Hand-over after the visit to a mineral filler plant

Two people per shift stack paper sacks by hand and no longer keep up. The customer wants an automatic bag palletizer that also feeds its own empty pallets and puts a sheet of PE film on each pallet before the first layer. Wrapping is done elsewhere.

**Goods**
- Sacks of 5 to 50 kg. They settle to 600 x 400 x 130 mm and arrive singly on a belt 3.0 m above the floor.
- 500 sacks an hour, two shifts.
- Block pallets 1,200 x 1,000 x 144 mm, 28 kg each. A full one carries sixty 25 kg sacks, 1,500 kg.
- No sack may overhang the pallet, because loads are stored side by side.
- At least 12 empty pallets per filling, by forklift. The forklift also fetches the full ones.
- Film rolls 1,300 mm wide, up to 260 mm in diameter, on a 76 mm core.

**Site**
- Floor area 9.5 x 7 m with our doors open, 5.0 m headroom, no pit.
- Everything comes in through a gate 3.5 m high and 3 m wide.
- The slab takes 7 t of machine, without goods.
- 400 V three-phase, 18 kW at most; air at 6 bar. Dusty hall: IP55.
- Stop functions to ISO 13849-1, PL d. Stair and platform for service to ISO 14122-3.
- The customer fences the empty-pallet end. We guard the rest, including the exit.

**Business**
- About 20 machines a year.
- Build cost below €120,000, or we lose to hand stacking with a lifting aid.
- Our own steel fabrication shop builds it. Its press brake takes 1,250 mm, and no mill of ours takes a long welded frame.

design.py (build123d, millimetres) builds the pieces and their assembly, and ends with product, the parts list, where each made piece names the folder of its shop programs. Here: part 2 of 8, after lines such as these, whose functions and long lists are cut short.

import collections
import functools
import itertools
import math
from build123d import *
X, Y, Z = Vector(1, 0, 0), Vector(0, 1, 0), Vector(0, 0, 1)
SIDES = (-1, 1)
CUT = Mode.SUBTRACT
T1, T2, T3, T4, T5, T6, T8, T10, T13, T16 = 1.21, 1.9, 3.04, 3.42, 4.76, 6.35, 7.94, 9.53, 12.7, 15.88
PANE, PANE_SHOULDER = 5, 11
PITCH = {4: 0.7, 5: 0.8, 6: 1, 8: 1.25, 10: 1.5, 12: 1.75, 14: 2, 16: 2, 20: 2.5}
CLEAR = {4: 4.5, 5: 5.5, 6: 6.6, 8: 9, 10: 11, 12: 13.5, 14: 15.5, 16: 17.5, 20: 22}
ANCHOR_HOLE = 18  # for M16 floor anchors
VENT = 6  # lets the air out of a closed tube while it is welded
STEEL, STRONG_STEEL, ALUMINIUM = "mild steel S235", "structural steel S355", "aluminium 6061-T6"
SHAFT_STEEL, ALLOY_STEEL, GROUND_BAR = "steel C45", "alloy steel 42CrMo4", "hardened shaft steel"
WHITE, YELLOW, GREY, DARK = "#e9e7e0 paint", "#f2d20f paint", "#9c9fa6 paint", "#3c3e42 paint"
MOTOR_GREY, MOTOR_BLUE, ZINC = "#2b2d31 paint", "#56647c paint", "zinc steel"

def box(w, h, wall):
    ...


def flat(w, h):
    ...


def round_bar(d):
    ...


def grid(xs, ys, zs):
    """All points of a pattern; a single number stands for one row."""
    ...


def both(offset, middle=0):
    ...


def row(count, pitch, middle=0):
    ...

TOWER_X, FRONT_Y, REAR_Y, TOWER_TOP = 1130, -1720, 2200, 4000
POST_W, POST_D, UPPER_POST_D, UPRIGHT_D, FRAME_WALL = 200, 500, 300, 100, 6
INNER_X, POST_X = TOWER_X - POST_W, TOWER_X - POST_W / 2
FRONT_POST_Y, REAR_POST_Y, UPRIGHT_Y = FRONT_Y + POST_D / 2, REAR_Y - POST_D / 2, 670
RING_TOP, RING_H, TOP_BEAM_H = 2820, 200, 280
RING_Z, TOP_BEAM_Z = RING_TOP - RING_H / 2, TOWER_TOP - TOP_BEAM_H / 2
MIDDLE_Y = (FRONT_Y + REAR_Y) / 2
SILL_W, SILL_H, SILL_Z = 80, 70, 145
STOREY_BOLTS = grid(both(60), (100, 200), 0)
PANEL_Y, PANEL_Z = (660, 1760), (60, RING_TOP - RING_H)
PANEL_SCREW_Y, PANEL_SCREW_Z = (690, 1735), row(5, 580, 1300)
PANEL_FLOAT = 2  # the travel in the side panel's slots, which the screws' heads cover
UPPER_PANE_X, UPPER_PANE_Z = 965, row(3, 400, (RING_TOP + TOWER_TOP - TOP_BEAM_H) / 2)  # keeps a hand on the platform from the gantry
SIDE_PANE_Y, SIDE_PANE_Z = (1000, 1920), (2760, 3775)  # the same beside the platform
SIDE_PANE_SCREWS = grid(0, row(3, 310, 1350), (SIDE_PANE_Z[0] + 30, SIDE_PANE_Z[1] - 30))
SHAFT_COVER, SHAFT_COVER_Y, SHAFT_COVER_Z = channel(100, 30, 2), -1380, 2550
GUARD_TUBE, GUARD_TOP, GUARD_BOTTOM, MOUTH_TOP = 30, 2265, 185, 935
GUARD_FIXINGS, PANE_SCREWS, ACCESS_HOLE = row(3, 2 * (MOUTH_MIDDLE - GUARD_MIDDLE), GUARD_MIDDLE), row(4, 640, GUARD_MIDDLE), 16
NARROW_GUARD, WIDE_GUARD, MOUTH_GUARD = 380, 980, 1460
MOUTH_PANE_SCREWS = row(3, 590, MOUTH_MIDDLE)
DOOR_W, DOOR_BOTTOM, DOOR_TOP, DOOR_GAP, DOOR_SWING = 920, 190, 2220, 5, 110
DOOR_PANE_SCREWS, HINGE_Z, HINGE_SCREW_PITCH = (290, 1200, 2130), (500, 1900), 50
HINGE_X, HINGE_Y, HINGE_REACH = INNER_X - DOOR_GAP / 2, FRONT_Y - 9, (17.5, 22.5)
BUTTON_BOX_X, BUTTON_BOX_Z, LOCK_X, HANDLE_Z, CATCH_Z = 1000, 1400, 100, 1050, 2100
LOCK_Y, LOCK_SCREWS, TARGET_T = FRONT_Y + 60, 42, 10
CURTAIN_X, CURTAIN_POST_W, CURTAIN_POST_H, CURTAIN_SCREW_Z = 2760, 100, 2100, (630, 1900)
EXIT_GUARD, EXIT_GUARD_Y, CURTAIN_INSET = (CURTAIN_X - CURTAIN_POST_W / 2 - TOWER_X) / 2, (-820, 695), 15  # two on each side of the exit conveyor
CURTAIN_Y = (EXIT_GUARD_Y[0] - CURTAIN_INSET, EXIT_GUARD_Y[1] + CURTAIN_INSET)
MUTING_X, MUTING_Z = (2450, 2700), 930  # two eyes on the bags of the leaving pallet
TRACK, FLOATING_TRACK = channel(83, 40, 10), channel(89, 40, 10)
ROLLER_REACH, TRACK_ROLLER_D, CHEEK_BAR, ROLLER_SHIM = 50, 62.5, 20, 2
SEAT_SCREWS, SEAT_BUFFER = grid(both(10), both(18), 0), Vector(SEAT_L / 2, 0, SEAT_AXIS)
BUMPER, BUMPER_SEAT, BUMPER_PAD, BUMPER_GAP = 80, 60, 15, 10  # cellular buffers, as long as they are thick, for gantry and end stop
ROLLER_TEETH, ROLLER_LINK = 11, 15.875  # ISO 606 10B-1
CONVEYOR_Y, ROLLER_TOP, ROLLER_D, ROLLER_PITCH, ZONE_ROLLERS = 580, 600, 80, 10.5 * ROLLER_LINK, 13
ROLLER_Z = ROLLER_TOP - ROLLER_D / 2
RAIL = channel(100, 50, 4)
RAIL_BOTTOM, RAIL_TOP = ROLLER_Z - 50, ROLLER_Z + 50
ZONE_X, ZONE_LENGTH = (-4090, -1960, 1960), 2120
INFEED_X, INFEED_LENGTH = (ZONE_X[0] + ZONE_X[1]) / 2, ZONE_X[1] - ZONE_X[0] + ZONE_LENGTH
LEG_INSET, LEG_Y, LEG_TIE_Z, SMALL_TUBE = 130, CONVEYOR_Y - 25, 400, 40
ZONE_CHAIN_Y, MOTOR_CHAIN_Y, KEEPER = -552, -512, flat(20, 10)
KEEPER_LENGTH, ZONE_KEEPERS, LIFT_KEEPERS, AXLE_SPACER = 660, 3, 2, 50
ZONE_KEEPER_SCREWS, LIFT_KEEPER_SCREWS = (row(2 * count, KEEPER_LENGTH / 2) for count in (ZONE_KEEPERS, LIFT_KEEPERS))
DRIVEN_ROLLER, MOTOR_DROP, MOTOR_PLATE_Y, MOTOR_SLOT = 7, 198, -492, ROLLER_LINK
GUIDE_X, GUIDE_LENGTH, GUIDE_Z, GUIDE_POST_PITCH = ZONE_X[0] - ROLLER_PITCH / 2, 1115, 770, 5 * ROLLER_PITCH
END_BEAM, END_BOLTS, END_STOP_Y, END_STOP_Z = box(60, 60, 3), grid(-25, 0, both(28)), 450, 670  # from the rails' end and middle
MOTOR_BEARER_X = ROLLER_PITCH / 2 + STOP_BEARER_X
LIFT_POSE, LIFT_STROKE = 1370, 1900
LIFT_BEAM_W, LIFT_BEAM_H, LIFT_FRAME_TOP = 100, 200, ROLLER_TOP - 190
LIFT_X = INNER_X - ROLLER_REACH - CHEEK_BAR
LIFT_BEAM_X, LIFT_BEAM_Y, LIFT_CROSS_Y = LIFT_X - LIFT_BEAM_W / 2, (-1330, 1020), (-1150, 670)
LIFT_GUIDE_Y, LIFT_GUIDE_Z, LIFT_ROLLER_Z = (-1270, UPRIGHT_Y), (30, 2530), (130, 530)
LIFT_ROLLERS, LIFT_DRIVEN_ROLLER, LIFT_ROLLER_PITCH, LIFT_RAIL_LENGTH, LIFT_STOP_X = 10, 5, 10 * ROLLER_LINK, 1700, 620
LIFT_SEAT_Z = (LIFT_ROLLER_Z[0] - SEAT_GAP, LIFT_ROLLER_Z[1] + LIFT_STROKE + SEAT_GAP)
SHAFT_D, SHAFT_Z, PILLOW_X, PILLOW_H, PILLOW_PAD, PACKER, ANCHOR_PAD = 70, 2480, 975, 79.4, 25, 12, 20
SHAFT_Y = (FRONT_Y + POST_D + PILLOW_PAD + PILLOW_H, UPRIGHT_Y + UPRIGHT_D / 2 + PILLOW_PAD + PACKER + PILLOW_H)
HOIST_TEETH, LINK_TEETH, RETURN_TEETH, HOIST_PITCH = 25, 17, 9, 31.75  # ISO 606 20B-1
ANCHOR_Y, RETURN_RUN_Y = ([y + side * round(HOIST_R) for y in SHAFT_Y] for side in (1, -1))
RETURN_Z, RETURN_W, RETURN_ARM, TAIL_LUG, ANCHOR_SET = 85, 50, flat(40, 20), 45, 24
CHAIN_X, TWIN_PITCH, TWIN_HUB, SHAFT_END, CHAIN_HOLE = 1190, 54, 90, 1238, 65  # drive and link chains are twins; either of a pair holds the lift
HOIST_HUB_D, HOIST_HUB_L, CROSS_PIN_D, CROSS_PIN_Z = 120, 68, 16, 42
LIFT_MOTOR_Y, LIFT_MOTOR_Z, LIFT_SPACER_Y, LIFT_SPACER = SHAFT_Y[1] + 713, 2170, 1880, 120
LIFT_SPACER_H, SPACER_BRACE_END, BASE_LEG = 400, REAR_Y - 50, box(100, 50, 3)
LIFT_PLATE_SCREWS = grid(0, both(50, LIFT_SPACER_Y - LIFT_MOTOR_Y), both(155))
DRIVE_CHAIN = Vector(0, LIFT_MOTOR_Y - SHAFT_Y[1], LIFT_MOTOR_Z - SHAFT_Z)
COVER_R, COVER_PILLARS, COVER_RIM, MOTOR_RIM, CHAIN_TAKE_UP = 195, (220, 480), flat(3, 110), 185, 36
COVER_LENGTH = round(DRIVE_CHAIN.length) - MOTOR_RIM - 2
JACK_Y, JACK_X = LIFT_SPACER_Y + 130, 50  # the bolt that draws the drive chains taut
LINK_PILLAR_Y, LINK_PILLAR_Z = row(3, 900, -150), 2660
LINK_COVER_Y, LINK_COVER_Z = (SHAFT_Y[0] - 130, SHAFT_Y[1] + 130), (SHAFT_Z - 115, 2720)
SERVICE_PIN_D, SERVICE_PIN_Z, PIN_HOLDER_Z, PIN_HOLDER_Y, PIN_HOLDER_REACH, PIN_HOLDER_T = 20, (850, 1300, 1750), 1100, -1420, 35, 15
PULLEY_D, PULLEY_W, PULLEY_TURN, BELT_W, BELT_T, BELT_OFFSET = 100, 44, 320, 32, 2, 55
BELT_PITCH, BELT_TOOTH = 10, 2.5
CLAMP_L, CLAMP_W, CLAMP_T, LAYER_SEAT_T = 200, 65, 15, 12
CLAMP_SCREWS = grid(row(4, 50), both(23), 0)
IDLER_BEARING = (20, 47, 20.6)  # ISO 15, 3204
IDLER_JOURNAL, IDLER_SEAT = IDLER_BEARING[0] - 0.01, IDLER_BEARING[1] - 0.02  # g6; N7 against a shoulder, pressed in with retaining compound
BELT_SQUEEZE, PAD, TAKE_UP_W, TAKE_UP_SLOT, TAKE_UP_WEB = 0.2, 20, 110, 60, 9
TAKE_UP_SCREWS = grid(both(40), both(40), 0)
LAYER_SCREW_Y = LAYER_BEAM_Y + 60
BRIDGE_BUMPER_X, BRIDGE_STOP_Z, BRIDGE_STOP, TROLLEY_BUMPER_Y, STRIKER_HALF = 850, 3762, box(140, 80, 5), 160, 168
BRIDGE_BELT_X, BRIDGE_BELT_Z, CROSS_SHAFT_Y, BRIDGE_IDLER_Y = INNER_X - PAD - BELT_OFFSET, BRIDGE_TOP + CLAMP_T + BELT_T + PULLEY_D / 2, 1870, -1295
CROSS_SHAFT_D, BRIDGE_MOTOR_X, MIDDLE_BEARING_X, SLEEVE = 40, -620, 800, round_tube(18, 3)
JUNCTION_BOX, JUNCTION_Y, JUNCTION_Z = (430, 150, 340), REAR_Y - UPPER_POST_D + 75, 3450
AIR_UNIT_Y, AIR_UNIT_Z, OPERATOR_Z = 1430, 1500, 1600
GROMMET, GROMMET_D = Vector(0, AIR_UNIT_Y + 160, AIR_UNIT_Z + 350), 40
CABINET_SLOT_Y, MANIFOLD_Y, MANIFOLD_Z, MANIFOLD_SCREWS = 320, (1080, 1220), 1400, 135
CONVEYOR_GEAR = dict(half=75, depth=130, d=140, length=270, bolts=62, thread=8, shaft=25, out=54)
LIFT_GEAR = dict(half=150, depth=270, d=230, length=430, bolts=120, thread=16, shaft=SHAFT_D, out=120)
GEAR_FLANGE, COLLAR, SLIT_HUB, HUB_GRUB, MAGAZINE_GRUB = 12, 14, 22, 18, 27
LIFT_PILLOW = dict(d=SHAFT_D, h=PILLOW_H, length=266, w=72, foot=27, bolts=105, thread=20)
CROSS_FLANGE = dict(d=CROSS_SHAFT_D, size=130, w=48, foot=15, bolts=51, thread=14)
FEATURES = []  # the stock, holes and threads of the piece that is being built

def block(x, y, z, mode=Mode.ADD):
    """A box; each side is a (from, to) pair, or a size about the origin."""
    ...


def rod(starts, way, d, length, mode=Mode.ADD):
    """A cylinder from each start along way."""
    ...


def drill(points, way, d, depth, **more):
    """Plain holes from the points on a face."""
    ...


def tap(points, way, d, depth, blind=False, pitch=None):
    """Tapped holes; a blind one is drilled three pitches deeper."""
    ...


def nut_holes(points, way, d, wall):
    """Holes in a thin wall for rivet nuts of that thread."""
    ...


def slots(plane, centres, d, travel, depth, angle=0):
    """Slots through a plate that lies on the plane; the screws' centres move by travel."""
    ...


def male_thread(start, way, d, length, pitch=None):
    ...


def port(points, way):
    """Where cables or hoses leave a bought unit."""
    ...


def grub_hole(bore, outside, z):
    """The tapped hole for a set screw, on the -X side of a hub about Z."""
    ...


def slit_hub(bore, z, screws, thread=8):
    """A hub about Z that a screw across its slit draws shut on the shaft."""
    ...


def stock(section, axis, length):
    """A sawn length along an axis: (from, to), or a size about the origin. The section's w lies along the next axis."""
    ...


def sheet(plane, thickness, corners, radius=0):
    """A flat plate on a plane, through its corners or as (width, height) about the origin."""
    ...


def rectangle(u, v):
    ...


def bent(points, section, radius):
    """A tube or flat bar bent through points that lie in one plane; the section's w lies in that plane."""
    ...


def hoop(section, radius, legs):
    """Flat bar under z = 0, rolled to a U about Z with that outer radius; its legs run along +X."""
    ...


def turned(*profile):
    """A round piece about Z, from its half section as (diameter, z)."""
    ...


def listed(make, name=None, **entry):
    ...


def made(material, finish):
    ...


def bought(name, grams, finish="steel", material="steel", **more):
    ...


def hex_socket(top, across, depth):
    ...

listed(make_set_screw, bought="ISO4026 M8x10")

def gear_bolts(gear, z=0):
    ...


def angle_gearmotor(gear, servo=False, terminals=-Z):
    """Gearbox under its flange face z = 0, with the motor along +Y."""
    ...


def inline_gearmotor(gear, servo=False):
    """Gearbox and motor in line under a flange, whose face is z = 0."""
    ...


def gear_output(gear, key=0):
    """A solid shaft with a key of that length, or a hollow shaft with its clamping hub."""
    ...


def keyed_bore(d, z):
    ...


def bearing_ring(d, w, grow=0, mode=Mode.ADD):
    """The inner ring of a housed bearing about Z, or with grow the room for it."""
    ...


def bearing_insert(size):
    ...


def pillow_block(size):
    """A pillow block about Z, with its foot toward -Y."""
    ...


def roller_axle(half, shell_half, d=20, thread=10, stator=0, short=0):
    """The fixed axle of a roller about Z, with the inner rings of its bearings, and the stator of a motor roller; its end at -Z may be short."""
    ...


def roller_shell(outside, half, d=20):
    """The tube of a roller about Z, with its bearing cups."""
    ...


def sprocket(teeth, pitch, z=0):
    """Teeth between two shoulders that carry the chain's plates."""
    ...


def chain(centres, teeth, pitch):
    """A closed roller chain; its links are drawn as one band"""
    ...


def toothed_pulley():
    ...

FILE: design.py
@made(STEEL, WHITE)
def make_upright_foot():
    with BuildPart() as foot:
        sheet(Plane.XY, T16, rectangle(both(POST_W / 2 + 25), (-UPRIGHT_D / 2 - 2, 130)), 5)
        drill(grid(both(80), 95, 0), Z, ANCHOR_HOLE, T16)
    return foot.part


def front_post(side):
    """The post left (-1) or right (1) of the doors."""
    with BuildPart() as post:
        stock(box(POST_W, POST_D, FRAME_WALL), "Z", (T16, RING_TOP - T13))
        hinge_z = [z for middle in HINGE_Z for z in both(HINGE_SCREW_PITCH / 2, middle)]
        tap(grid(side * (HINGE_X + HINGE_REACH[1] - POST_X), -POST_D / 2, hinge_z), Y, 6, FRAME_WALL)
        tap(grid(side * (BUTTON_BOX_X - POST_X), -POST_D / 2, both(90, BUTTON_BOX_Z)), Y, 6, FRAME_WALL)
        tap(grid(side * (POST_W / 2 - GUARD_TUBE), POST_D / 2, GUARD_FIXINGS), -Y, 6, FRAME_WALL)
        drill(grid(side * (PILLOW_X - POST_X), POST_D / 2, both(LIFT_PILLOW["bolts"], SHAFT_Z)), -Y, CLEAR[20], FRAME_WALL)
    return post.part


@made(STEEL, WHITE)
def make_left_front_post():
    return front_post(-1)


@made(STEEL, WHITE)
def make_right_front_post():
    return front_post(1)


@made(STEEL, WHITE)
def make_left_rear_post():
    with BuildPart() as post:
        stock(box(POST_W, POST_D, FRAME_WALL), "Z", (T16, RING_TOP - T13))
        tap(grid(-POST_W / 2, PANEL_SCREW_Y[1] - REAR_POST_Y, PANEL_SCREW_Z), X, 6, FRAME_WALL)
        tap(grid(-POST_W / 2, POST_D / 2 - GUARD_TUBE, GUARD_FIXINGS), X, 6, FRAME_WALL)
    return post.part


@made(STEEL, WHITE)
def make_right_rear_post():
    with BuildPart() as post:
        stock(box(POST_W, POST_D, FRAME_WALL), "Z", (T16, RING_TOP - T13))
        tap(grid(-POST_W / 2, POST_D / 2 - GUARD_TUBE, GUARD_FIXINGS), X, 6, FRAME_WALL)
        tap(grid(POST_W / 2 - GUARD_TUBE, -POST_D / 2, GUARD_FIXINGS), Y, 6, FRAME_WALL)
    return post.part


@made(STEEL, WHITE)
def make_upright():
    """The left one carries the side panel and the mouth guard, the right one two guards."""
    with BuildPart() as upright:
        stock(box(POST_W, UPRIGHT_D, FRAME_WALL), "Z", (T16, RING_TOP - RING_H))
        tap(grid(-POST_W / 2, PANEL_SCREW_Y[0] - UPRIGHT_Y, PANEL_SCREW_Z), X, 6, FRAME_WALL)
        tap(grid(GUARD_TUBE - POST_W / 2, -UPRIGHT_D / 2, GUARD_FIXINGS[1:]), Y, 6, FRAME_WALL)
        tap(grid(POST_W / 2 - GUARD_TUBE, UPRIGHT_D / 2, GUARD_FIXINGS), -Y, 6, FRAME_WALL)
        tap(grid(POST_W / 2, EXIT_GUARD_Y[1] - UPRIGHT_Y, GUARD_FIXINGS), -X, 6, FRAME_WALL)
    return upright.part


@made(STEEL, WHITE)
def make_post_cap():
    with BuildPart() as cap:
        sheet(Plane.XY, T13, (POST_W, POST_D), 2 * FRAME_WALL)
        tap(STOREY_BOLTS, Z, 12, T13)
    return cap.part


@made(STEEL, WHITE)
def make_ring_side_beam():
    """The right one carries the link chain's cover and the side pane."""
    with BuildPart() as beam:
        stock(box(RING_H, POST_W, FRAME_WALL), "Y", REAR_Y - FRONT_Y - 2 * POST_D)
        nut_holes(grid(0, both(LAYER_SCREW_Y, -MIDDLE_Y), RING_H / 2), -Z, 10, FRAME_WALL)
        tap(grid(POST_W / 2, [y - MIDDLE_Y for y in LINK_PILLAR_Y], LINK_PILLAR_Z - RING_Z), -X, 6, FRAME_WALL)
        tap([p + Vector(POST_W / 2, -MIDDLE_Y, -RING_Z) for p in SIDE_PANE_SCREWS[::2]], -X, 6, FRAME_WALL)
    return beam.part


@made(STEEL, WHITE)
def make_ring_cross_beam():
    with BuildPart() as beam:
        stock(box(POST_W, RING_H, FRAME_WALL), "X", 2 * INNER_X)
        drill([Z * -RING_H / 2], Z, VENT, FRAME_WALL)
    return beam.part


def lock_screws(y, z):
    return grid([x for middle in both(LOCK_X) for x in both(LOCK_SCREWS, middle)], y, z)


@made(STEEL, WHITE)
def make_sill():
    """The front one carries the guard locks."""
    with BuildPart() as sill:
        stock(box(SILL_W, SILL_H, 4), "X", 2 * INNER_X)
        nut_holes(lock_screws(LOCK_Y - FRONT_Y - SILL_W / 2, SILL_H / 2), -Z, 6, 4)
    return sill.part


@made(STEEL, WHITE)
def make_rear_guard_post():
    """Holds the free edge of a guard"""
    with BuildPart() as post:
        stock(box(SMALL_TUBE, SMALL_TUBE, 3), "Z", (SILL_Z + SILL_H / 2, RING_TOP - RING_H))
        nut_holes(grid(SMALL_TUBE / 2, 0, GUARD_FIXINGS), -X, 6, 3)
    return post.part


@made(STEEL, GREY)
def make_side_guard_post():
    """The corner between the tower's guard and the exit's"""
    with BuildPart() as post:
        stock(box(SMALL_TUBE, 2 * GUARD_TUBE, 3), "Z", (T8, GUARD_TOP))
        nut_holes(grid(SMALL_TUBE / 2, 0, GUARD_FIXINGS), -X, 6, 3)
        nut_holes(grid(0, GUARD_TUBE, GUARD_FIXINGS), -Y, 6, 3)
    return post.part


@made(STEEL, WHITE)
def make_shaft_cover():
    """Runs from post to post before the front lift shaft."""
    with BuildPart() as cover:
        stock(SHAFT_COVER, "X", 2 * INNER_X)
    return cover.part


LIFT_SWITCHES = grid(TRACK["w"] / 2, 22, (LIFT_ROLLER_Z[0], LIFT_ROLLER_Z[1] + LIFT_STROKE))


def lift_guide(section):
    """Open toward +Y as built, with a buffer's seat beyond each end of the lift's travel and holes for a service pin."""
    stock(section, "Z", LIFT_GUIDE_Z)
    tap([Vector(p.Y, 0, z + p.X) for z in LIFT_SEAT_Z for p in SEAT_SCREWS], Y, 6, section["wall"])
    drill(grid(section["w"] / 2, 21, SERVICE_PIN_Z), -X, SERVICE_PIN_D + 1, section["w"])


@made(STRONG_STEEL, WHITE)
def make_lift_guide():
    """The rear pair locates the carriage; on one of them, switches report both ends."""
    with BuildPart() as guide:
        lift_guide(TRACK)
        tap(LIFT_SWITCHES, -X, 12, TRACK["wall"], pitch=1)
    return guide.part


@made(STRONG_STEEL, WHITE)
def make_floating_lift_guide():
    """The front pair is wider, and leaves the rollers 3 each way for the error of the two weldments."""
    with BuildPart() as guide:
        lift_guide(FLOATING_TRACK)
    return guide.part


RETURN_PLATE_X = LIFT_BEAM_X + RETURN_W / 2


@made(STEEL, WHITE)
def make_flat_arm():
    """Reaches from a post's foot to a return plate; two more lie under the layer belt's take-up plate, on the ring beam."""
    with BuildPart() as arm:
        stock(RETURN_ARM, "X", INNER_X - RETURN_PLATE_X)
    return arm.part


@made(STEEL, WHITE)
def make_return_plate():
    """The return sprocket's bolt slides down its slot to tension the hoist chain."""
    with BuildPart() as plate:
        sheet(Plane.YZ, T10, rectangle(both(28), (T16 + RETURN_ARM["h"] - RETURN_Z, 45)), 3)
        slots(Plane.YZ, [(0, 0)], 21, HOIST_PITCH, T10, 90)
    return plate.part


@made(STEEL, WHITE)
def make_bearing_pad():
    with BuildPart() as pad:
        stock(flat(80, PILLOW_PAD), "Z", LIFT_PILLOW["length"])
        tap(grid(0, PILLOW_PAD / 2, both(LIFT_PILLOW["bolts"])), -Y, LIFT_PILLOW["thread"], PILLOW_PAD)
    return pad.part


@made(STEEL, WHITE)
def make_bearing_packer():
    """Under the rear bearings; its thickness sets the sag of the chain between the shafts."""
    with BuildPart() as packer:
        stock(flat(80, PACKER), "Z", LIFT_PILLOW["length"])
        drill(grid(0, PACKER / 2, both(LIFT_PILLOW["bolts"])), -Y, CLEAR[LIFT_PILLOW["thread"]], PACKER)
    return packer.part


@made(STEEL, WHITE)
def make_motor_spacer():
    with BuildPart() as spacer:
        stock(box(LIFT_SPACER, 200, 16), "Z", LIFT_SPACER_H)
        tap([p + Vector(-LIFT_SPACER / 2, LIFT_MOTOR_Y - LIFT_SPACER_Y, 0) for p in LIFT_PLATE_SCREWS], X, 16, 16)
    return spacer.part


@made(STEEL, WHITE)
def make_sensor_tab():
    with BuildPart() as tab:
        stock(flat(40, 6), "Z", (0, 70))
        tap([(0, 3, 50)], -Y, 12, 6, pitch=1)
    return tab.part


@made(STEEL, WHITE)
def make_muting_tab():
    with BuildPart() as tab:
        stock(flat(40, 6), "Z", (RAIL_TOP, MUTING_Z + 20))
        tap([(0, 3, MUTING_Z)], -Y, 12, 6, pitch=1)
    return tab.part


@made(STEEL, WHITE)
def make_pin_holder():
    with BuildPart() as holder:
        stock(flat(50, PIN_HOLDER_T), "X", (0, PIN_HOLDER_REACH + 25))
        drill([(PIN_HOLDER_REACH, 0, PIN_HOLDER_T / 2)], -Z, SERVICE_PIN_D + 1, PIN_HOLDER_T)
    return holder.part


@bought("ball-lock pin 20 x 90, hardened stainless steel, with button head", 310, "stainless steel")
def make_service_pin():
    """One hangs beside each lift guide, and goes through it under a roller before anyone works below; the four bear the loaded carriage. Its balls are left out"""
    with BuildPart() as pin:
        turned((0, -110), (SERVICE_PIN_D - 4, -110), (SERVICE_PIN_D, -106), (SERVICE_PIN_D, 0), (32, 0), (32, 4), (22, 8), (22, 24), (36, 28), (36, 34), (12, 34), (12, 40), (0, 40))
    return pin.part


def along_drive_chain(distance):
    return DRIVE_CHAIN.normalized() * distance + Vector(0, SHAFT_Y[1], SHAFT_Z)


PANEL_FITTINGS = [along_drive_chain(s) for s in COVER_PILLARS] + grid(0, both(95, AIR_UNIT_Y), AIR_UNIT_Z + 30)


@made(STEEL, "#d3d3d2 paint")
def make_side_panel():
    """The middle pair of screws sets its height; the others sit in upright slots"""
    with BuildPart() as panel:
        sheet(Plane.YZ, T3, rectangle(PANEL_Y, PANEL_Z), 5)
        drill(grid(0, PANEL_SCREW_Y, PANEL_SCREW_Z[2]), X, CLEAR[6], T3)
        slots(Plane.YZ, grid(PANEL_SCREW_Y, PANEL_SCREW_Z[:2] + PANEL_SCREW_Z[3:], 0), CLEAR[6], PANEL_FLOAT, T3, 90)
        drill([(0, SHAFT_Y[1], SHAFT_Z)], X, SHAFT_D + 20, T3)
        drill([GROMMET], X, GROMMET_D, T3)
        drill(PANEL_FITTINGS + grid(0, MANIFOLD_Y, both(MANIFOLD_SCREWS, MANIFOLD_Z)), X, CLEAR[6], T3)
    return panel.part


@bought("rubber grommet for a 40 mm hole in 3 mm sheet", 8, "black rubber", "rubber")
def make_grommet():
    with BuildPart() as grommet:
        bore, lip = GROMMET_D - 10, GROMMET_D + 5
        turned((bore, -3), (GROMMET_D, -3), (lip, 0), (GROMMET_D, 0), (GROMMET_D, T3), (lip, T3), (lip, T3 + 3), (bore, T3 + 3))
    return grommet.part


@made(STEEL, WHITE)
def make_storey_foot():
    with BuildPart() as foot:
        sheet(Plane.XY, T10, (POST_W, POST_D), 2 * FRAME_WALL)
        drill(STOREY_BOLTS, Z, CLEAR[12], T10)
        drill([Y * (UPPER_POST_D - POST_D) / 2], Z, 2 * VENT, T10)
    return foot.part


def upper_post(side=0):
    """At the rear, left (-1) or right (1), it carries the upper pane."""
    stock(box(POST_W, UPPER_POST_D, 4), "Z", (RING_TOP + T10, TOWER_TOP - T5))
    if side:
        nut_holes(grid(side * (UPPER_PANE_X - POST_X), UPPER_POST_D / 2, UPPER_PANE_Z), -Y, 6, 4)


@made(STEEL, WHITE)
def make_upper_post():
    with BuildPart() as post:
        upper_post()
    return post.part


@made(STEEL, WHITE)
def make_platform_side_post():
    with BuildPart() as post:
        upper_post(1)
    return post.part


@made(STEEL, WHITE)
def make_junction_post():
    with BuildPart() as post:
        upper_post(-1)
        nut_holes(grid(POST_W / 2, both(40, JUNCTION_Y - REAR_Y + UPPER_POST_D / 2), both(JUNCTION_BOX[2] / 2 + 15, JUNCTION_Z)), -X, 8, 4)
    return post.part


@made(STEEL, WHITE)
def make_top_cap():
    with BuildPart() as cap:
        sheet(Plane.XY, T5, (POST_W, UPPER_POST_D), 8)
    return cap.part


@made(STEEL, WHITE)
def make_top_side_beam():
    """Left and right are alike: the bridge's cross shaft passes at the rear, an idler's take-up is bolted at the front."""
    with BuildPart() as beam:
        stock(box(TOP_BEAM_H, POST_W, FRAME_WALL), "Y", REAR_Y - FRONT_Y - 2 * UPPER_POST_D)
        shaft, idler = (Vector(0, y - MIDDLE_Y, BRIDGE_BELT_Z - TOP_BEAM_Z) for y in (CROSS_SHAFT_Y, BRIDGE_IDLER_Y))
        for side in SIDES:
            wall, way = X * side * POST_W / 2, -X * side
            drill([shaft + wall], way, CROSS_SHAFT_D + 5, FRAME_WALL)
            drill([idler + wall + Vector(0, p.X, p.Y) for p in TAKE_UP_SCREWS], way, SLEEVE["d"], FRAME_WALL)
        tap([p + Vector(POST_W / 2, -MIDDLE_Y, -TOP_BEAM_Z) for p in SIDE_PANE_SCREWS[1::2]], -X, 6, FRAME_WALL)
    return beam.part


@made(STEEL, WHITE)
def make_bridge_stop():
    """The bridge's bumpers meet it beyond each end of the travel"""
    with BuildPart() as stop:
        stock(BRIDGE_STOP, "X", (BRIDGE_BUMPER_X - BUMPER / 2, INNER_X))
    return stop.part


def sleeve(length):
    """Welded through a beam, it takes the pull of an idler's screw."""
    with BuildPart() as tube:
        stock(SLEEVE, "Z", (-length, 0))
    return tube.part


@made(STEEL, WHITE)
def make_beam_sleeve():
    return sleeve(POST_W)


def bearing_plate(reach):
    """Carries a bearing of the cross shaft; its edge toward +X lies reach from the shaft."""
    with BuildPart() as plate:
        sheet(Plane.XY, T16, rectangle((-68, reach), both(68)), 3)
        drill([(0, 0, 0)], Z, CROSS_SHAFT_D + 5, T16)
        tap(gear_bolts(CROSS_FLANGE), Z, CROSS_FLANGE["thread"], T16)
    return plate.part


@made(STEEL, WHITE)
def make_end_bearing_plate():
    return bearing_plate(68)


@made(STEEL, WHITE)
def make_middle_bearing_plate():
    return bearing_plate(REAR_Y - POST_W - CROSS_SHAFT_Y)


@made(STEEL, WHITE)
def make_top_cross_beam():
    with BuildPart() as beam:
        stock(box(POST_W, TOP_BEAM_H, 4), "X", 2 * INNER_X)
        drill([Z * -TOP_BEAM_H / 2], Z, VENT, 4)
    return beam.part


# ---------------------------------------------------------------- Guards and doors; a guard lies along X, with its pane toward +Y

def stile(heights, pane_screws, fixings=()):
    """The upright at a guard's +X end; turned over, it serves the other. Its fixing screws bear on the far wall, and go in through the near one."""
    stock(box(GUARD_TUBE, GUARD_TUBE, 3), "Z", heights)
    nut_holes(grid(0, GUARD_TUBE / 2, pane_screws), -Y, 6, 3)
    if fixings:
        drill(grid(GUARD_TUBE / 2, 0, fixings), -X, CLEAR[6], 3)
        drill(grid(-GUARD_TUBE / 2, 0, fixings), X, ACCESS_HOLE, 3)


@made(STEEL, GREY)
def make_guard_stile():
    with BuildPart() as tube:
        stile((GUARD_BOTTOM, GUARD_TOP), PANE_SCREWS, GUARD_FIXINGS)
    return tube.part


@made(STEEL, GREY)
def make_mouth_stile():
    with BuildPart() as tube:
        stile((MOUTH_TOP, GUARD_TOP), MOUTH_PANE_SCREWS, GUARD_FIXINGS[1:])
    return tube.part


def guard_rail(width, nuts=()):
    with BuildPart() as rail:
        stock(box(GUARD_TUBE, GUARD_TUBE, 3), "X", width - 2 * GUARD_TUBE)
        if nuts:
            nut_holes(grid(nuts, GUARD_TUBE / 2, 0), -Y, 6, 3)
    return rail.part


@made(STEEL, GREY)
def make_narrow_guard_rail():
    return guard_rail(NARROW_GUARD)


@made(STEEL, GREY)
def make_wide_guard_rail():
    return guard_rail(WIDE_GUARD)


@made(STEEL, GREY)
def make_mouth_guard_rail():
    return guard_rail(MOUTH_GUARD)


@made(STEEL, GREY)
def make_exit_guard_rail():
    return guard_rail(EXIT_GUARD)


TARGET_X = LOCK_X - DOOR_GAP - DOOR_W / 2


@made(STEEL, GREY)
def make_door_rail():
    """The lower one carries the lock's target."""
    return guard_rail(DOOR_W, both(LOCK_SCREWS, TARGET_X))


@bought("pane screw M6 x 14 with shoulder 11 x 5 and flange 18", 11, ZINC)
def make_pane_screw():
    """Its shoulder takes the screw's pull, so that the pane is not crushed and can grow."""
    with BuildPart() as pane_screw:
        turned((0, -PANE), (PANE_SHOULDER, -PANE), (PANE_SHOULDER, 0), (18, 0), (18, 1), (11, 2), (6, 4), (0, 4))
        hex_socket(4, 4, 3)
        male_thread((0, 0, -PANE), -Z, 6, 14)
    return pane_screw.part


def pane_screws(width, heights, y=0):
    return grid(both((width - GUARD_TUBE) / 2), y, heights)


def pane(width, heights, screws, frame=None):
    with BuildPart() as glass:
        sheet(Plane.XZ.offset(-PANE), PANE, rectangle(both(width / 2 - 2), (heights[0] + 10, heights[1] - 10)), 5)
        drill(pane_screws(frame or width, screws), Y, PANE_SHOULDER + 1.5, PANE)
    return glass.part


@made("PC", "clear")
def make_narrow_pane():
    return pane(NARROW_GUARD, (GUARD_BOTTOM, GUARD_TOP), PANE_SCREWS)


@made("PC", "clear")
def make_wide_pane():
    return pane(WIDE_GUARD, (GUARD_BOTTOM, GUARD_TOP), PANE_SCREWS)


@made("PC", "clear")
def make_mouth_pane():
    return pane(MOUTH_GUARD, (MOUTH_TOP, GUARD_TOP), MOUTH_PANE_SCREWS)


@made("PC", "clear")
def make_exit_pane():
    return pane(EXIT_GUARD, (GUARD_BOTTOM, GUARD_TOP), PANE_SCREWS)


@made("PC", "clear")
def make_side_pane():
    with BuildPart() as glass:
        sheet(Plane.YZ, PANE, rectangle(SIDE_PANE_Y, SIDE_PANE_Z), 5)
        drill(SIDE_PANE_SCREWS, X, PANE_SHOULDER + 1.5, PANE)
    return glass.part


@made("PC", "clear")
def make_door_pane():
    return pane(DOOR_W, (DOOR_BOTTOM + GUARD_TUBE - 8, DOOR_TOP), DOOR_PANE_SCREWS)


@made("PC", "clear")
def make_upper_pane():
    return pane(2 * UPPER_PANE_X + GUARD_TUBE + 20, (RING_TOP - 40, TOWER_TOP - TOP_BEAM_H + 40), UPPER_PANE_Z, 2 * UPPER_PANE_X + GUARD_TUBE)


@made(STEEL, GREY)
def make_hinge_stile():
    with BuildPart() as tube:
        stile((DOOR_BOTTOM, DOOR_TOP), DOOR_PANE_SCREWS)
        nut_holes(grid(0, -GUARD_TUBE / 2, [z for middle in HINGE_Z for z in both(HINGE_SCREW_PITCH / 2, middle)]), Y, 6, 3)
    return tube.part


@made(STEEL, GREY)
def make_handle_stile():
    with BuildPart() as tube:
        stile((DOOR_BOTTOM, DOOR_TOP), DOOR_PANE_SCREWS)
        nut_holes(grid(0, -GUARD_TUBE / 2, both(75, HANDLE_Z) + both(55, CATCH_Z)), Y, 6, 3)
    return tube.part


BRACE = Vector(DOOR_W - 200, 0, DOOR_TOP - DOOR_BOTTOM - GUARD_TUBE)


@made(STEEL, GREY)
def make_door_brace():
    with BuildPart() as brace:
        stock(flat(12, 4), "Z", round(BRACE.length) + 10)
    return brace.part


HINGE = "screw-on hinge 80 mm, stainless, with 110 degree stop"


@bought(HINGE, 90, "stainless steel")
def make_post_hinge_leaf():
    """The pin lies along Z; the leaves lie 4 to 9 behind it."""
    with BuildPart() as leaf:
        block((9, 35), (4, 9), 80)
        for z in ((-40, -20.1), (20.1, 40)):
            rod((0, 0, z[0]), Z, 16, z[1] - z[0])
            block((0, 10), (4, 8), z)
        rod((0, 0, -40), Z, 8, 80)
        stop = [Vector(x, 4).rotate(Axis.Z, DOOR_SWING) for x in (-12, -22)]
        sheet(Plane.XY.offset(-10), 20, ((9, 4), (9, -6), *((p.X, p.Y) for p in stop), (16, -10), (16, 4)))
        drill(grid(HINGE_REACH[1], 4, both(HINGE_SCREW_PITCH / 2)), Y, CLEAR[6], 5)
    return leaf.part


@bought(HINGE, 70, "stainless steel")
def make_door_hinge_leaf():
    with BuildPart() as leaf:
        block((-30, -9), (4, 9), 80)
        block((-10, 0), (4, 8), 40)
        rod((0, 0, -20), Z, 16, 40)
        rod((0, 0, -20), Z, 8.1, 40, CUT)
        drill(grid(-HINGE_REACH[0], 4, both(HINGE_SCREW_PITCH / 2)), Y, CLEAR[6], 5)
    return leaf.part


@bought("bow handle 150 mm", 60, "#8d9096 plastic", "PA6")
def make_door_handle():
    with BuildPart() as handle:
        block(20, (-45, 0), 130)
        block(20, (-30, 0), 100, CUT)
        for side in SIDES:
            block(20, (-5, 0), (side * 60, side * 88))
        drill(grid(0, -5, both(75)), Y, CLEAR[6], 5)
    return handle.part


@bought("half of a magnetic catch for double doors, 30 N", 70, "#7c2634 plastic", "PA6")
def make_door_catch():
    with BuildPart() as catch:
        block(GUARD_TUBE + 2 * DOOR_GAP - 3, (-22, 0), 90)
        block(24, (-5, 0), 136)
        drill(grid(0, -5, both(55)), Y, CLEAR[6], 5)
    return catch.part


@bought("magnetic guard lock with RFID, 24 V, 500 N locked, 30 N permanent latching, PL e", 600, "#4a4c50 plastic", "PA6")
def make_guard_lock():
    with BuildPart() as lock:
        block(60, 40, (0, 70))
        block(100, 40, (0, 5))
        drill(grid(both(LOCK_SCREWS), 0, 0), Z, CLEAR[6], 5)
        port([(0, 20, 30)], Y)
    return lock.part


@bought("coded steel target for the guard lock", 210, ZINC)
def make_lock_target():
    with BuildPart() as target:
        block(100, (0, TARGET_T), GUARD_TUBE - 2)
        drill(grid(both(LOCK_SCREWS), 0, 0), Y, CLEAR[6], TARGET_T)
    return target.part


@bought("push-button box 24 V with emergency stop, door request and reset key", 700, "#c9a58c plastic", "PC")
def make_button_box():
    with BuildPart() as case:
        block(70, (-50, 0), 160)
        block(40, (-5, 0), 200)
        rod((0, -50, 48), -Y, 40, 30)
        rod(grid(0, -50, (-5, -50)), -Y, 28, 14)
        drill(grid(0, -5, both(90)), Y, CLEAR[6], 5)
        port([(0, -25, -80)], -Z)
    return case.part


@made(STEEL, YELLOW)
def make_curtain_post():
    with BuildPart() as post:
        stock(box(CURTAIN_POST_W, 80, 3), "Z", (T8, CURTAIN_POST_H))
        nut_holes(grid(0, 40, CURTAIN_SCREW_Z), -Y, 6, 3)
        for side in SIDES:  # one side takes the exit guard, the other the site's fence
            nut_holes(grid(side * CURTAIN_POST_W / 2, CURTAIN_INSET, GUARD_FIXINGS), -X * side, 6, 3)
    return post.part

@made(STEEL, YELLOW)
def make_lane_plate():
    """Closes the lane between the front post and the conveyor, under the curtain"""
    with BuildPart() as plate:
        sheet(Plane.YZ, T3, rectangle((40, -CURTAIN_Y[0] - CONVEYOR_Y - 30), (GUARD_BOTTOM, RAIL_TOP - 10)))
    return plate.part


@made(STEEL, YELLOW)
def make_curtain_foot():
    with BuildPart() as foot:
        sheet(Plane.XY, T8, (200, 180), 10)
        drill(grid(both(75), both(65), 0), Z, ANCHOR_HOLE, T8)
    return foot.part


@bought("safety light curtain 24 V with muting, type 4, sender or receiver", 1800, YELLOW, "aluminium")
def make_light_curtain():
    with BuildPart() as curtain:
        block(36, (0, 40), (CURTAIN_SCREW_Z[0] + 20, CURTAIN_SCREW_Z[1] - 20))
        block(36, (0, 5), (CURTAIN_SCREW_Z[0] - 15, CURTAIN_SCREW_Z[1] + 15))
        block(16, (38, 40), (CURTAIN_SCREW_Z[0] + 40, CURTAIN_SCREW_Z[1] - 40), CUT)
        drill(grid(0, 0, CURTAIN_SCREW_Z), Y, CLEAR[6], 5)
        port([(0, 25, CURTAIN_SCREW_Z[0] + 20)], -Z)
    return curtain.part


def roller_rail(zones, length, rollers, keeper_screws, ends=()):
    """A side channel along X, open toward +Z as built; an end stop is bolted to its ends."""
    with BuildPart() as rail:
        stock(RAIL, "X", length)
        drill(grid([zone + x for zone in zones for x in rollers], 0, 0), Z, CLEAR[10], RAIL["wall"])
        for side in SIDES:
            drill(grid([zone + x for zone in zones for x in keeper_screws], side * RAIL["w"] / 2, CONVEYOR_Y + ZONE_CHAIN_Y), -Y * side, CLEAR[6], RAIL["wall"])
        for end in ends:
            drill([(end * (length / 2 + p.X), p.Z, 0) for p in END_BOLTS], Z, CLEAR[8], RAIL["wall"])
    return rail.part


@made(STEEL, WHITE)
def make_infeed_rail():
    return roller_rail([zone - INFEED_X for zone in ZONE_X[:2]], INFEED_LENGTH, row(ZONE_ROLLERS, ROLLER_PITCH), ZONE_KEEPER_SCREWS, [-1])


@made(STEEL, WHITE)
def make_exit_rail():
    return roller_rail([0], ZONE_LENGTH, row(ZONE_ROLLERS, ROLLER_PITCH), ZONE_KEEPER_SCREWS, [1])


@made(STEEL, YELLOW)
def make_lift_rail():
    return roller_rail([0], LIFT_RAIL_LENGTH, row(LIFT_ROLLERS, LIFT_ROLLER_PITCH), LIFT_KEEPER_SCREWS)


@made("acetal (POM)", "black plastic")
def make_chain_keeper():
    """A wear strip, screwed in; it holds a run of the chain in mesh, where that only touches the sprockets"""
    with BuildPart() as keeper:
        stock(KEEPER, "X", KEEPER_LENGTH - 2)
        tap(grid(both(KEEPER_LENGTH / 4), 0, KEEPER["h"] / 2), -Z, 6, KEEPER["h"])
    return keeper.part


@made(STEEL, WHITE)
def make_end_beam():
    with BuildPart() as beam:
        stock(END_BEAM, "Y", 2 * CONVEYOR_Y)
        drill([Z * -END_BEAM["w"] / 2], Z, VENT, END_BEAM["wall"])
    return beam.part


@made(STEEL, WHITE)
def make_end_cheek():
    with BuildPart() as cheek:
        sheet(Plane.XZ.offset(-T6 / 2), T6, rectangle((-42, END_BEAM["h"] + 5), both(RAIL["w"] / 2)), 5)
        drill([p + Y * T6 / 2 for p in END_BOLTS], -Y, CLEAR[8], T6)
    return cheek.part


@made(STEEL, WHITE)
def make_end_upright():
    """Stands before a corner block of the pallet."""
    with BuildPart() as upright:
        stock(flat(BUMPER_PAD, BUMPER), "Z", (END_BEAM["w"] / 2, END_STOP_Z - ROLLER_Z + BUMPER / 2))
        tap([(-BUMPER_PAD / 2, 0, END_STOP_Z - ROLLER_Z)], X, 12, BUMPER_PAD)
    return upright.part


@made(STEEL, WHITE)
def make_leg_foot():
    with BuildPart() as foot:
        sheet(Plane.XY, T8, (120, 124), 6)
        drill(grid(0, both(43), 0), Z, ANCHOR_HOLE, T8)
    return foot.part


@made(STEEL, WHITE)
def make_conveyor_leg():
    with BuildPart() as leg:
        stock(box(100, 50, 3), "Z", (T8, RAIL_BOTTOM))
        drill([(0, 25, 60)], -Y, VENT, 3)
    return leg.part


@made(STEEL, WHITE)
def make_leg_tie():
    with BuildPart() as tie:
        stock(box(SMALL_TUBE, SMALL_TUBE, 3), "Y", 2 * LEG_Y - 50)
    return tie.part


@made(STEEL, WHITE)
def make_conveyor_bearer():
    """Carries a motor plate, or a stop cylinder in its holes."""
    with BuildPart() as bearer:
        stock(box(SMALL_TUBE, SMALL_TUBE, 4), "Y", 2 * CONVEYOR_Y - 20)
        nut_holes(grid(-SMALL_TUBE / 2, both(50), 0), X, 8, 4)
    return bearer.part


@made(STEEL, WHITE)
def make_conveyor_motor_plate():
    """The motor slides down its slots to tension the chain."""
    with BuildPart() as plate:
        half, top = MOTOR_BEARER_X + 25, MOTOR_DROP - 50 - SMALL_TUBE
        sheet(Plane.XZ, T8, ((-80, -88), (80, -88), (half, 50), (half, top), (-half, top), (-half, 50)), 5)
        slots(Plane.XZ, [(0, 0)], 40, MOTOR_SLOT, T8, 90)
        slots(Plane.XZ, gear_bolts(CONVEYOR_GEAR), CLEAR[8], MOTOR_SLOT, T8, 90)
    return plate.part


@made(STEEL, WHITE)
def make_guide_post():
    """Laps over the rail, round the head of a roller's bolt."""
    with BuildPart() as post:
        stock(flat(60, 10), "Z", (RAIL_BOTTOM, GUIDE_Z - 25))
        drill([(0, -5, ROLLER_Z)], Y, 28, 10)
    return post.part


@made(STEEL, WHITE)
def make_pallet_guide():
    with BuildPart() as guide:
        stock(box(80, 50, 3), "X", GUIDE_LENGTH)
    return guide.part


PALLET_ROLLER = "pallet roller 80 x 3, sealed bearings, with two 11-tooth 10B-1 sprockets"


@bought(PALLET_ROLLER, 2700)
def make_roller_axle():
    return roller_axle(CONVEYOR_Y - RAIL["wall"], 498, short=AXLE_SPACER)


@bought(f"spacer sleeve 20 x 10.5 x {AXLE_SPACER}", 90, ZINC)
def make_axle_spacer():
    """With it out, a roller slides clear of the chain's rail and lifts out between its neighbours."""
    with BuildPart() as spacer:
        turned((10.5, 0), (20, 0), (20, AXLE_SPACER), (10.5, AXLE_SPACER))
    return spacer.part


@bought(PALLET_ROLLER, 6400, "#55575b paint")
def make_pallet_roller():
    with BuildPart() as roller:
        roller_shell(ROLLER_D, 498)
        turned((20.1, 498), (36, 498), (36, -ZONE_CHAIN_Y + 8), (20.1, -ZONE_CHAIN_Y + 8))
        for y in (ZONE_CHAIN_Y, MOTOR_CHAIN_Y):
            sprocket(ROLLER_TEETH, ROLLER_LINK, -y)
        rod((0, 0, 497), Z, 20.1, 80, CUT)
    return roller.part


@bought("sprocket 10B-1, 11 teeth, bore 25 with keyway and set screw", 280)
def make_motor_sprocket():
    with BuildPart() as wheel:
        sprocket(ROLLER_TEETH, ROLLER_LINK)
        rod((0, 0, 0), Z, 40, 9)
        rod((0, 0, 9), Z, 45, 17)
        keyed_bore(CONVEYOR_GEAR["shaft"], (-10, 26))
        grub_hole(CONVEYOR_GEAR["shaft"], 45, HUB_GRUB)
    return wheel.part


@bought("roller chain 10B-1, 263 links with a cranked connecting link", 3900, "blackened steel")
def make_zone_chain():
    return chain((ZONE_ROLLERS - 1) * ROLLER_PITCH, ROLLER_TEETH, ROLLER_LINK)


@bought("roller chain 10B-1, 191 links with a cranked connecting link", 2800, "blackened steel")
def make_lift_roller_chain():
    return chain((LIFT_ROLLERS - 1) * LIFT_ROLLER_PITCH, ROLLER_TEETH, ROLLER_LINK)


@bought("roller chain 10B-1, 36 links with connecting link", 540, "blackened steel")
def make_motor_chain():
    return chain(MOTOR_DROP, ROLLER_TEETH, ROLLER_LINK)


CONVEYOR_MOTOR = "helical geared motor 400 V 0.55 kW, 24:1, 85 Nm, IP55, with thermal protector"


@bought(CONVEYOR_MOTOR, 17200, MOTOR_GREY)
def make_conveyor_motor():
    return inline_gearmotor(CONVEYOR_GEAR)


@bought(CONVEYOR_MOTOR, 380)
def make_conveyor_motor_shaft():
    return gear_output(CONVEYOR_GEAR, 32)


STOPPER = "stopper air cylinder 50 x 60, 6 bar"


@bought(STOPPER, 1900, "aluminium", "aluminium")
def make_stop_cylinder():
    """Its lugs lie at z = 0, against a bearer on its +X side."""
    with BuildPart() as barrel:
        block(70, 70, (-130, 20))
        block((25, 35), 130, 36)
        rod((0, 0, -120), Z, 50.1, 110, CUT)
        rod((0, 0, -20), Z, 40.1, 40, CUT)
        drill(grid(25, both(50), 0), X, CLEAR[8], 10)
        port([(0, 35, -110)], Y)
    return barrel.part


@bought(STOPPER, 900, "chrome")
def make_stop_rod():
    with BuildPart() as piston:
        turned((0, -100), (50, -100), (50, -80), (40, -80), (40, 98), (36, 100), (0, 100))
    return piston.part


# ---------------------------------------------------------------- Pallet lift, built as it stands at conveyor level

@made(STEEL, YELLOW)
def make_lift_side_beam():
    """The return runs of the hoist chains pass through it at every height."""
    with BuildPart() as beam:
        stock(box(LIFT_BEAM_H, LIFT_BEAM_W, 4), "Y", LIFT_BEAM_Y)
        drill(grid(0, ANCHOR_Y, LIFT_BEAM_H / 2), -Z, CLEAR[20], 4)
        for side in SIDES:
            drill(grid(0, RETURN_RUN_Y, side * LIFT_BEAM_H / 2), -Z * side, CHAIN_HOLE, 4)
    return beam.part


@made(STEEL, YELLOW)
def make_lift_cross_beam():
    with BuildPart() as beam:
        stock(box(LIFT_BEAM_W, LIFT_BEAM_H, 4), "X", 2 * (LIFT_X - LIFT_BEAM_W))
        drill([Z * -LIFT_BEAM_H / 2], Z, VENT, 4)
    return beam.part


@made(STEEL, YELLOW)
def make_lift_beam_cap():
    with BuildPart() as cap:
        sheet(Plane.XZ.offset(-T3 / 2), T3, (LIFT_BEAM_W, LIFT_BEAM_H), 8)
    return cap.part


@made(STEEL, YELLOW)
def make_lift_cheek():
    with BuildPart() as cheek:
        stock(flat(CHEEK_BAR, 100), "Z", (LIFT_ROLLER_Z[0] - 40, LIFT_ROLLER_Z[1] + 40))
        tap(grid(CHEEK_BAR / 2, 0, LIFT_ROLLER_Z), -X, 16, CHEEK_BAR)
    return cheek.part


@made(STEEL, YELLOW)
def make_lift_stub():
    with BuildPart() as stub:
        stock(box(60, 40, 4), "Z", (LIFT_FRAME_TOP, RAIL_BOTTOM))
    return stub.part


@made(STEEL, YELLOW)
def make_anchor_pad():
    with BuildPart() as pad:
        stock(flat(ANCHOR_PAD, 70), "Y", 90)
        tap([Z * ANCHOR_PAD / 2], -Z, 20, ANCHOR_PAD)
    return pad.part


@made(STEEL, YELLOW)
def make_tail_lug():
    """Hangs under a carriage; the far end of its hoist chain is pinned through it."""
    with BuildPart() as lug:
        stock(flat(25, 30), "Z", (-TAIL_LUG, 0))
        drill([(12.5, 0, 15 - TAIL_LUG)], -X, 10.5, 25)
    return lug.part


RETURN_SPROCKET = "idler sprocket 20B-1, 9 teeth, on a sealed ball bearing, bore 20"


@bought(RETURN_SPROCKET, 200)
def make_return_hub():
    with BuildPart() as hub:
        bearing_ring(24, RETURN_W)
        rod((0, 0, -RETURN_W / 2), Z, 20.1, RETURN_W, CUT)
    return hub.part


@bought(RETURN_SPROCKET, 750, "blackened steel")
def make_return_sprocket():
    with BuildPart() as wheel:
        sprocket(RETURN_TEETH, HOIST_PITCH)
        bearing_ring(24, RETURN_W, 0.05, CUT)
    return wheel.part


ANCHOR_HEAD, ANCHOR_TOP = 28, 44  # the head fits between the outer plates of a 20B-1 chain


@made(ALLOY_STEEL, ZINC)
def make_chain_anchor():
    """Screwed into its pad until the chains share the load, and locked by a nut; the chain's end link is pinned through the head."""
    with BuildPart() as anchor:
        turned((0, -54), (16, -54), (20, -52), (20, -6), (16, -6), (16, 0), (ANCHOR_HEAD, 0), (ANCHOR_HEAD, ANCHOR_TOP), (0, ANCHOR_TOP))
        FEATURES.append(dict(kind="stud", at=Z * -6, way=-Z, d=20, depth=48, pitch=PITCH[20]))
        drill([(ANCHOR_HEAD / 2, 0, 28)], -X, 10.5, ANCHOR_HEAD)
    return anchor.part


def lift_shaft(start, outer_sprockets):
    """Bright bar h9, reamed for the cross pin of each sprocket, and painted only between the hoist sprockets."""
    with BuildPart() as shaft:
        stock(round_bar(SHAFT_D), "X", (start, SHAFT_END))
        pins = [*both(LIFT_BEAM_X - CROSS_PIN_Z), *(side * CHAIN_X for side in outer_sprockets)]
        drill(grid(pins, SHAFT_D / 2, 0), -Y, CROSS_PIN_D - 0.03, SHAFT_D, ream=True)
    return shaft.part


@made(ALLOY_STEEL, WHITE)
def make_front_lift_shaft():
    return lift_shaft(-PILLOW_X - LIFT_PILLOW["w"] / 2 - COLLAR, [1])


@made(ALLOY_STEEL, WHITE)
def make_rear_lift_shaft():
    return lift_shaft(-SHAFT_END, SIDES)


@bought("dowel pin ISO 8734 16 m6 x 120, hardened", 188)
def make_cross_pin():
    with BuildPart() as pin:
        half = HOIST_HUB_D / 2
        turned((0, -half), (CROSS_PIN_D - 2, -half), (CROSS_PIN_D, 2 - half), (CROSS_PIN_D, half - 2), (CROSS_PIN_D - 2, half), (0, half))
    return pin.part


LIFT_BEARING = "pillow block UCP214, sealed, with set screw"


@bought(LIFT_BEARING, 5200, WHITE, "cast iron")
def make_lift_pillow_block():
    return pillow_block(LIFT_PILLOW)


@bought(LIFT_BEARING, 1400)
def make_lift_bearing_ring():
    return bearing_insert(LIFT_PILLOW)


def twin_sprocket(teeth, keyed=False):
    """Two rows for two single chains; its pin or set screw lies between them."""
    with BuildPart() as wheel:
        for z in both(TWIN_PITCH / 2):
            sprocket(teeth, HOIST_PITCH, z)
        rod((0, 0, -TWIN_HUB / 2), Z, HOIST_HUB_D, TWIN_HUB)
        if keyed:
            keyed_bore(SHAFT_D, both(TWIN_HUB / 2))
            grub_hole(SHAFT_D, HOIST_HUB_D, 0)
        else:
            rod((0, 0, -TWIN_HUB / 2), Z, SHAFT_D, TWIN_HUB, CUT)
            drill([(HOIST_HUB_D / 2, 0, 0)], -X, CROSS_PIN_D, HOIST_HUB_D)
    return wheel.part


@bought("sprocket 20B-1, 25 teeth, bore 70, reamed for a cross pin 16", 12500, "blackened steel")
def make_hoist_sprocket():
    with BuildPart() as wheel:
        sprocket(HOIST_TEETH, HOIST_PITCH)
        rod((0, 0, 0), Z, HOIST_HUB_D, HOIST_HUB_L)
        rod((0, 0, -20), Z, SHAFT_D, HOIST_HUB_L + 20, CUT)
        drill([(HOIST_HUB_D / 2, 0, CROSS_PIN_Z)], -X, CROSS_PIN_D, HOIST_HUB_D)
    return wheel.part


@bought("double sprocket for two chains 20B-1, 25 teeth, bore 70, reamed for a cross pin 16", 19000, "blackened steel")
def make_drive_sprocket():
    return twin_sprocket(HOIST_TEETH)


@bought("double sprocket for two chains 20B-1, 25 teeth, bore 70 with keyway and set screw", 19000, "blackened steel")
def make_lift_motor_sprocket():
    return twin_sprocket(HOIST_TEETH, keyed=True)


@bought("double sprocket for two chains 20B-1, 17 teeth, bore 70, reamed for a cross pin 16", 9500, "blackened steel")
def make_link_sprocket():
    return twin_sprocket(LINK_TEETH)


@bought("roller chain 20B-1, 74 links with connecting link", 8700, "blackened steel")
def make_drive_chain():
    return chain(DRIVE_CHAIN.length, HOIST_TEETH, HOIST_PITCH)


@bought("roller chain 20B-1, 140 links with connecting link", 16400, "blackened steel")
def make_link_chain():
    return chain(SHAFT_Y[1] - SHAFT_Y[0], LINK_TEETH, HOIST_PITCH)


LIFT_MOTOR = "bevel-helical geared motor 400 V 5.5 kW, 96:1, 2700 Nm, IP55, with spring brake, absolute encoder and thermal protector"


@bought(LIFT_MOTOR, 143500, MOTOR_GREY)
def make_lift_motor():
    return angle_gearmotor(LIFT_GEAR)


@bought(LIFT_MOTOR, 4500)
def make_lift_motor_shaft():
    return gear_output(LIFT_GEAR, 80)


def beside_drive_chain(along, across):
    """A point of the lift's motor plate, measured from the motor's shaft."""
    way = DRIVE_CHAIN.normalized()
    return (way.Y * along - way.Z * across, way.Z * along + way.Y * across)


@made(STEEL, DARK)
def make_lift_motor_plate():
    """Its slots lie along the drive chains, and its front edge square to them."""
    with BuildPart() as plate:
        half, rear = COVER_R + 5, JACK_Y - LIFT_MOTOR_Y + 30
        top, bottom = beside_drive_chain(-30, half), beside_drive_chain(30, -half)
        sheet(Plane.YZ, T16, (beside_drive_chain(-MOTOR_RIM, -half), bottom, (rear, bottom[1]), (rear, top[1]), top, beside_drive_chain(-MOTOR_RIM, half)), 3)
        drill([(0, 0, 0)], X, 90, T16)
        drill(grid(0, both(LIFT_GEAR["bolts"]), both(LIFT_GEAR["bolts"])), X, CLEAR[16], T16)
        slots(Plane.YZ, [(p.Y, p.Z) for p in LIFT_PLATE_SCREWS], CLEAR[16], CHAIN_TAKE_UP, T16, -DRIVE_CHAIN.get_angle(Y))
    return plate.part


@made(STEEL, DARK)
def make_motor_rim():
    """Closes the chain case round the motor's sprocket."""
    with BuildPart() as rim:
        hoop(COVER_RIM, COVER_R, MOTOR_RIM)
    return rim.part


@made(STEEL, DARK)
def make_jack_lug():
    with BuildPart() as lug:
        stock(flat(20, 60), "X", (0, JACK_X + 28))
        tap([(JACK_X, 10, 0)], -Y, 20, 20)
    return lug.part


@made(STEEL, WHITE)
def make_drive_chain_cover():
    """It slides in its slots up to the motor's plate, wherever that is set."""
    with BuildPart() as cover:
        with BuildSketch():
            Circle(COVER_R)
            Rectangle(COVER_LENGTH, 2 * COVER_R, align=(Align.MIN, Align.CENTER))
        extrude(amount=T2)
        slots(Plane.XY, grid(COVER_PILLARS, 0, 0), CLEAR[6], CHAIN_TAKE_UP, T2)
    return cover.part


@made(STEEL, WHITE)
def make_drive_chain_rim():
    with BuildPart() as rim:
        hoop(COVER_RIM, COVER_R, COVER_LENGTH)
    return rim.part


@made(STEEL, WHITE)
def make_link_chain_cover():
    with BuildPart() as cover:
        sheet(Plane.YZ, T2, rectangle(LINK_COVER_Y, LINK_COVER_Z), 40)
        drill(grid(0, LINK_PILLAR_Y, LINK_PILLAR_Z), X, CLEAR[6], T2)
    return cover.part


@made(STEEL, WHITE)
def make_link_chain_rim():
    """Closes the cover's underside and ends; its top is out of reach."""
    with BuildPart() as rim:
        inset = COVER_RIM["w"] / 2 + 1
        (front, rear), low, top = (LINK_COVER_Y[0] + inset, LINK_COVER_Y[1] - inset), LINK_COVER_Z[0] + inset, LINK_COVER_Z[1] - 20
        bent([(0, front, top), (0, front, low), (0, rear, low), (0, rear, top)], COVER_RIM, 40)
    return rim.part


# ---------------------------------------------------------------- Belt drives

@bought("toothed pulley AT10, 32 teeth, bore 25 with keyway and set screw", 1900)
def make_keyed_pulley():
    with BuildPart() as pulley:
        toothed_pulley()
        keyed_bore(25, both(PULLEY_W / 2))
        grub_hole(25, PULLEY_D, 0)
    return pulley.part


@bought("toothed pulley AT10, 32 teeth, with clamping hub 40 mm", 2400)
def make_shaft_pulley():
    with BuildPart() as pulley:
        toothed_pulley()
        rod((0, 0, -PULLEY_W / 2), Z, CROSS_SHAFT_D, PULLEY_W, CUT)
        slit_hub(CROSS_SHAFT_D, (PULLEY_W / 2, PULLEY_W / 2 + SLIT_HUB), (PULLEY_W + SLIT_HUB) / 2)
    return pulley.part


@made(ALUMINIUM, "aluminium")
def make_idler():
    with BuildPart() as idler:
        half, rim, seat, w = PULLEY_W / 2, PULLEY_D + 10, IDLER_SEAT, IDLER_BEARING[2]
        turned((40, -half), (rim, -half), (rim, 4 - half), (PULLEY_D, 4 - half), (PULLEY_D, half - 4), (rim, half - 4), (rim, half),
               (seat + 1, half), (seat, half - 0.5), (seat, -w / 2), (40, -w / 2))
    return idler.part


IDLER_PIN_END = BELT_OFFSET + IDLER_BEARING[2] / 2


@made("free-cutting steel 11SMnPb30", "blackened steel")
def make_idler_pin():
    with BuildPart() as pin:
        bore, w = IDLER_JOURNAL, IDLER_BEARING[2]
        turned((CLEAR[12], 0), (44, 0), (44, 8), (28, 16), (28, IDLER_PIN_END - w), (bore, IDLER_PIN_END - w), (bore, IDLER_PIN_END - 0.8), (bore - 1, IDLER_PIN_END - 0.3), (CLEAR[12], IDLER_PIN_END - 0.3))
    return pin.part


IDLER_RINGS = "double-row ball bearing 3204-2RS"


@bought(IDLER_RINGS, 50)
def make_idler_inner_ring():
    with BuildPart() as ring:
        bore, _, w = IDLER_BEARING
        turned((bore, -w / 2), (29, -w / 2), (29, -5), (34, -5), (34, 5), (29, 5), (29, w / 2), (bore, w / 2))
    return ring.part


@bought(IDLER_RINGS, 110)
def make_idler_outer_ring():
    with BuildPart() as ring:
        _, outside, w = IDLER_BEARING
        turned((29.1, -w / 2 + 0.5), (39, -w / 2 + 0.5), (39, -w / 2), (outside, -w / 2), (outside, w / 2), (39, w / 2), (39, w / 2 - 0.5), (29.1, w / 2 - 0.5),
               (29.1, 5.05), (34.1, 5.05), (34.1, -5.05), (29.1, -5.05))
    return ring.part


def make_washer():
    with BuildPart() as washer:
        turned((13, 0), (24, 0), (24, 2.5), (13, 2.5))
    return washer.part


def make_slot_washer():
    with BuildPart() as washer:
        turned((17, 0), (30, 0), (30, 3), (17, 3))
    return washer.part


listed(make_washer, bought="ISO7089 M12", finish=ZINC)
listed(make_slot_washer, bought="ISO7089 M16", finish=ZINC)


@bought("toothed clamp plate for belt AT10 x 32, 200 x 65 x 15", 430, "aluminium", "aluminium")
def make_belt_clamp():
    """The belt runs along X with its back on a seat; ten teeth of each end lie in the plate's gaps."""
    with BuildPart() as clamp:
        floor, gap = BELT_T - BELT_SQUEEZE, BELT_TOOTH + 0.2
        block(CLAMP_L, CLAMP_W, (0, CLAMP_T))
        block(CLAMP_L, BELT_W + 1, (0, floor), CUT)
        with BuildSketch(Plane.XZ), Locations(*((x, floor) for x in row(CLAMP_L // BELT_PITCH, BELT_PITCH))):
            Trapezoid(7.5, gap, 65, align=(Align.CENTER, Align.MIN))
        extrude(amount=(BELT_W + 1) / 2, both=True, mode=CUT)
        drill(CLAMP_SCREWS, Z, CLEAR[8], CLAMP_T)
    return clamp.part


@made(STEEL, YELLOW)
def make_clamp_seat():
    with BuildPart() as seat:
        stock(flat(CLAMP_W, CLAMP_T), "X", CLAMP_L)
        tap([p + Z * CLAMP_T / 2 for p in CLAMP_SCREWS], -Z, 8, CLAMP_T)
    return seat.part
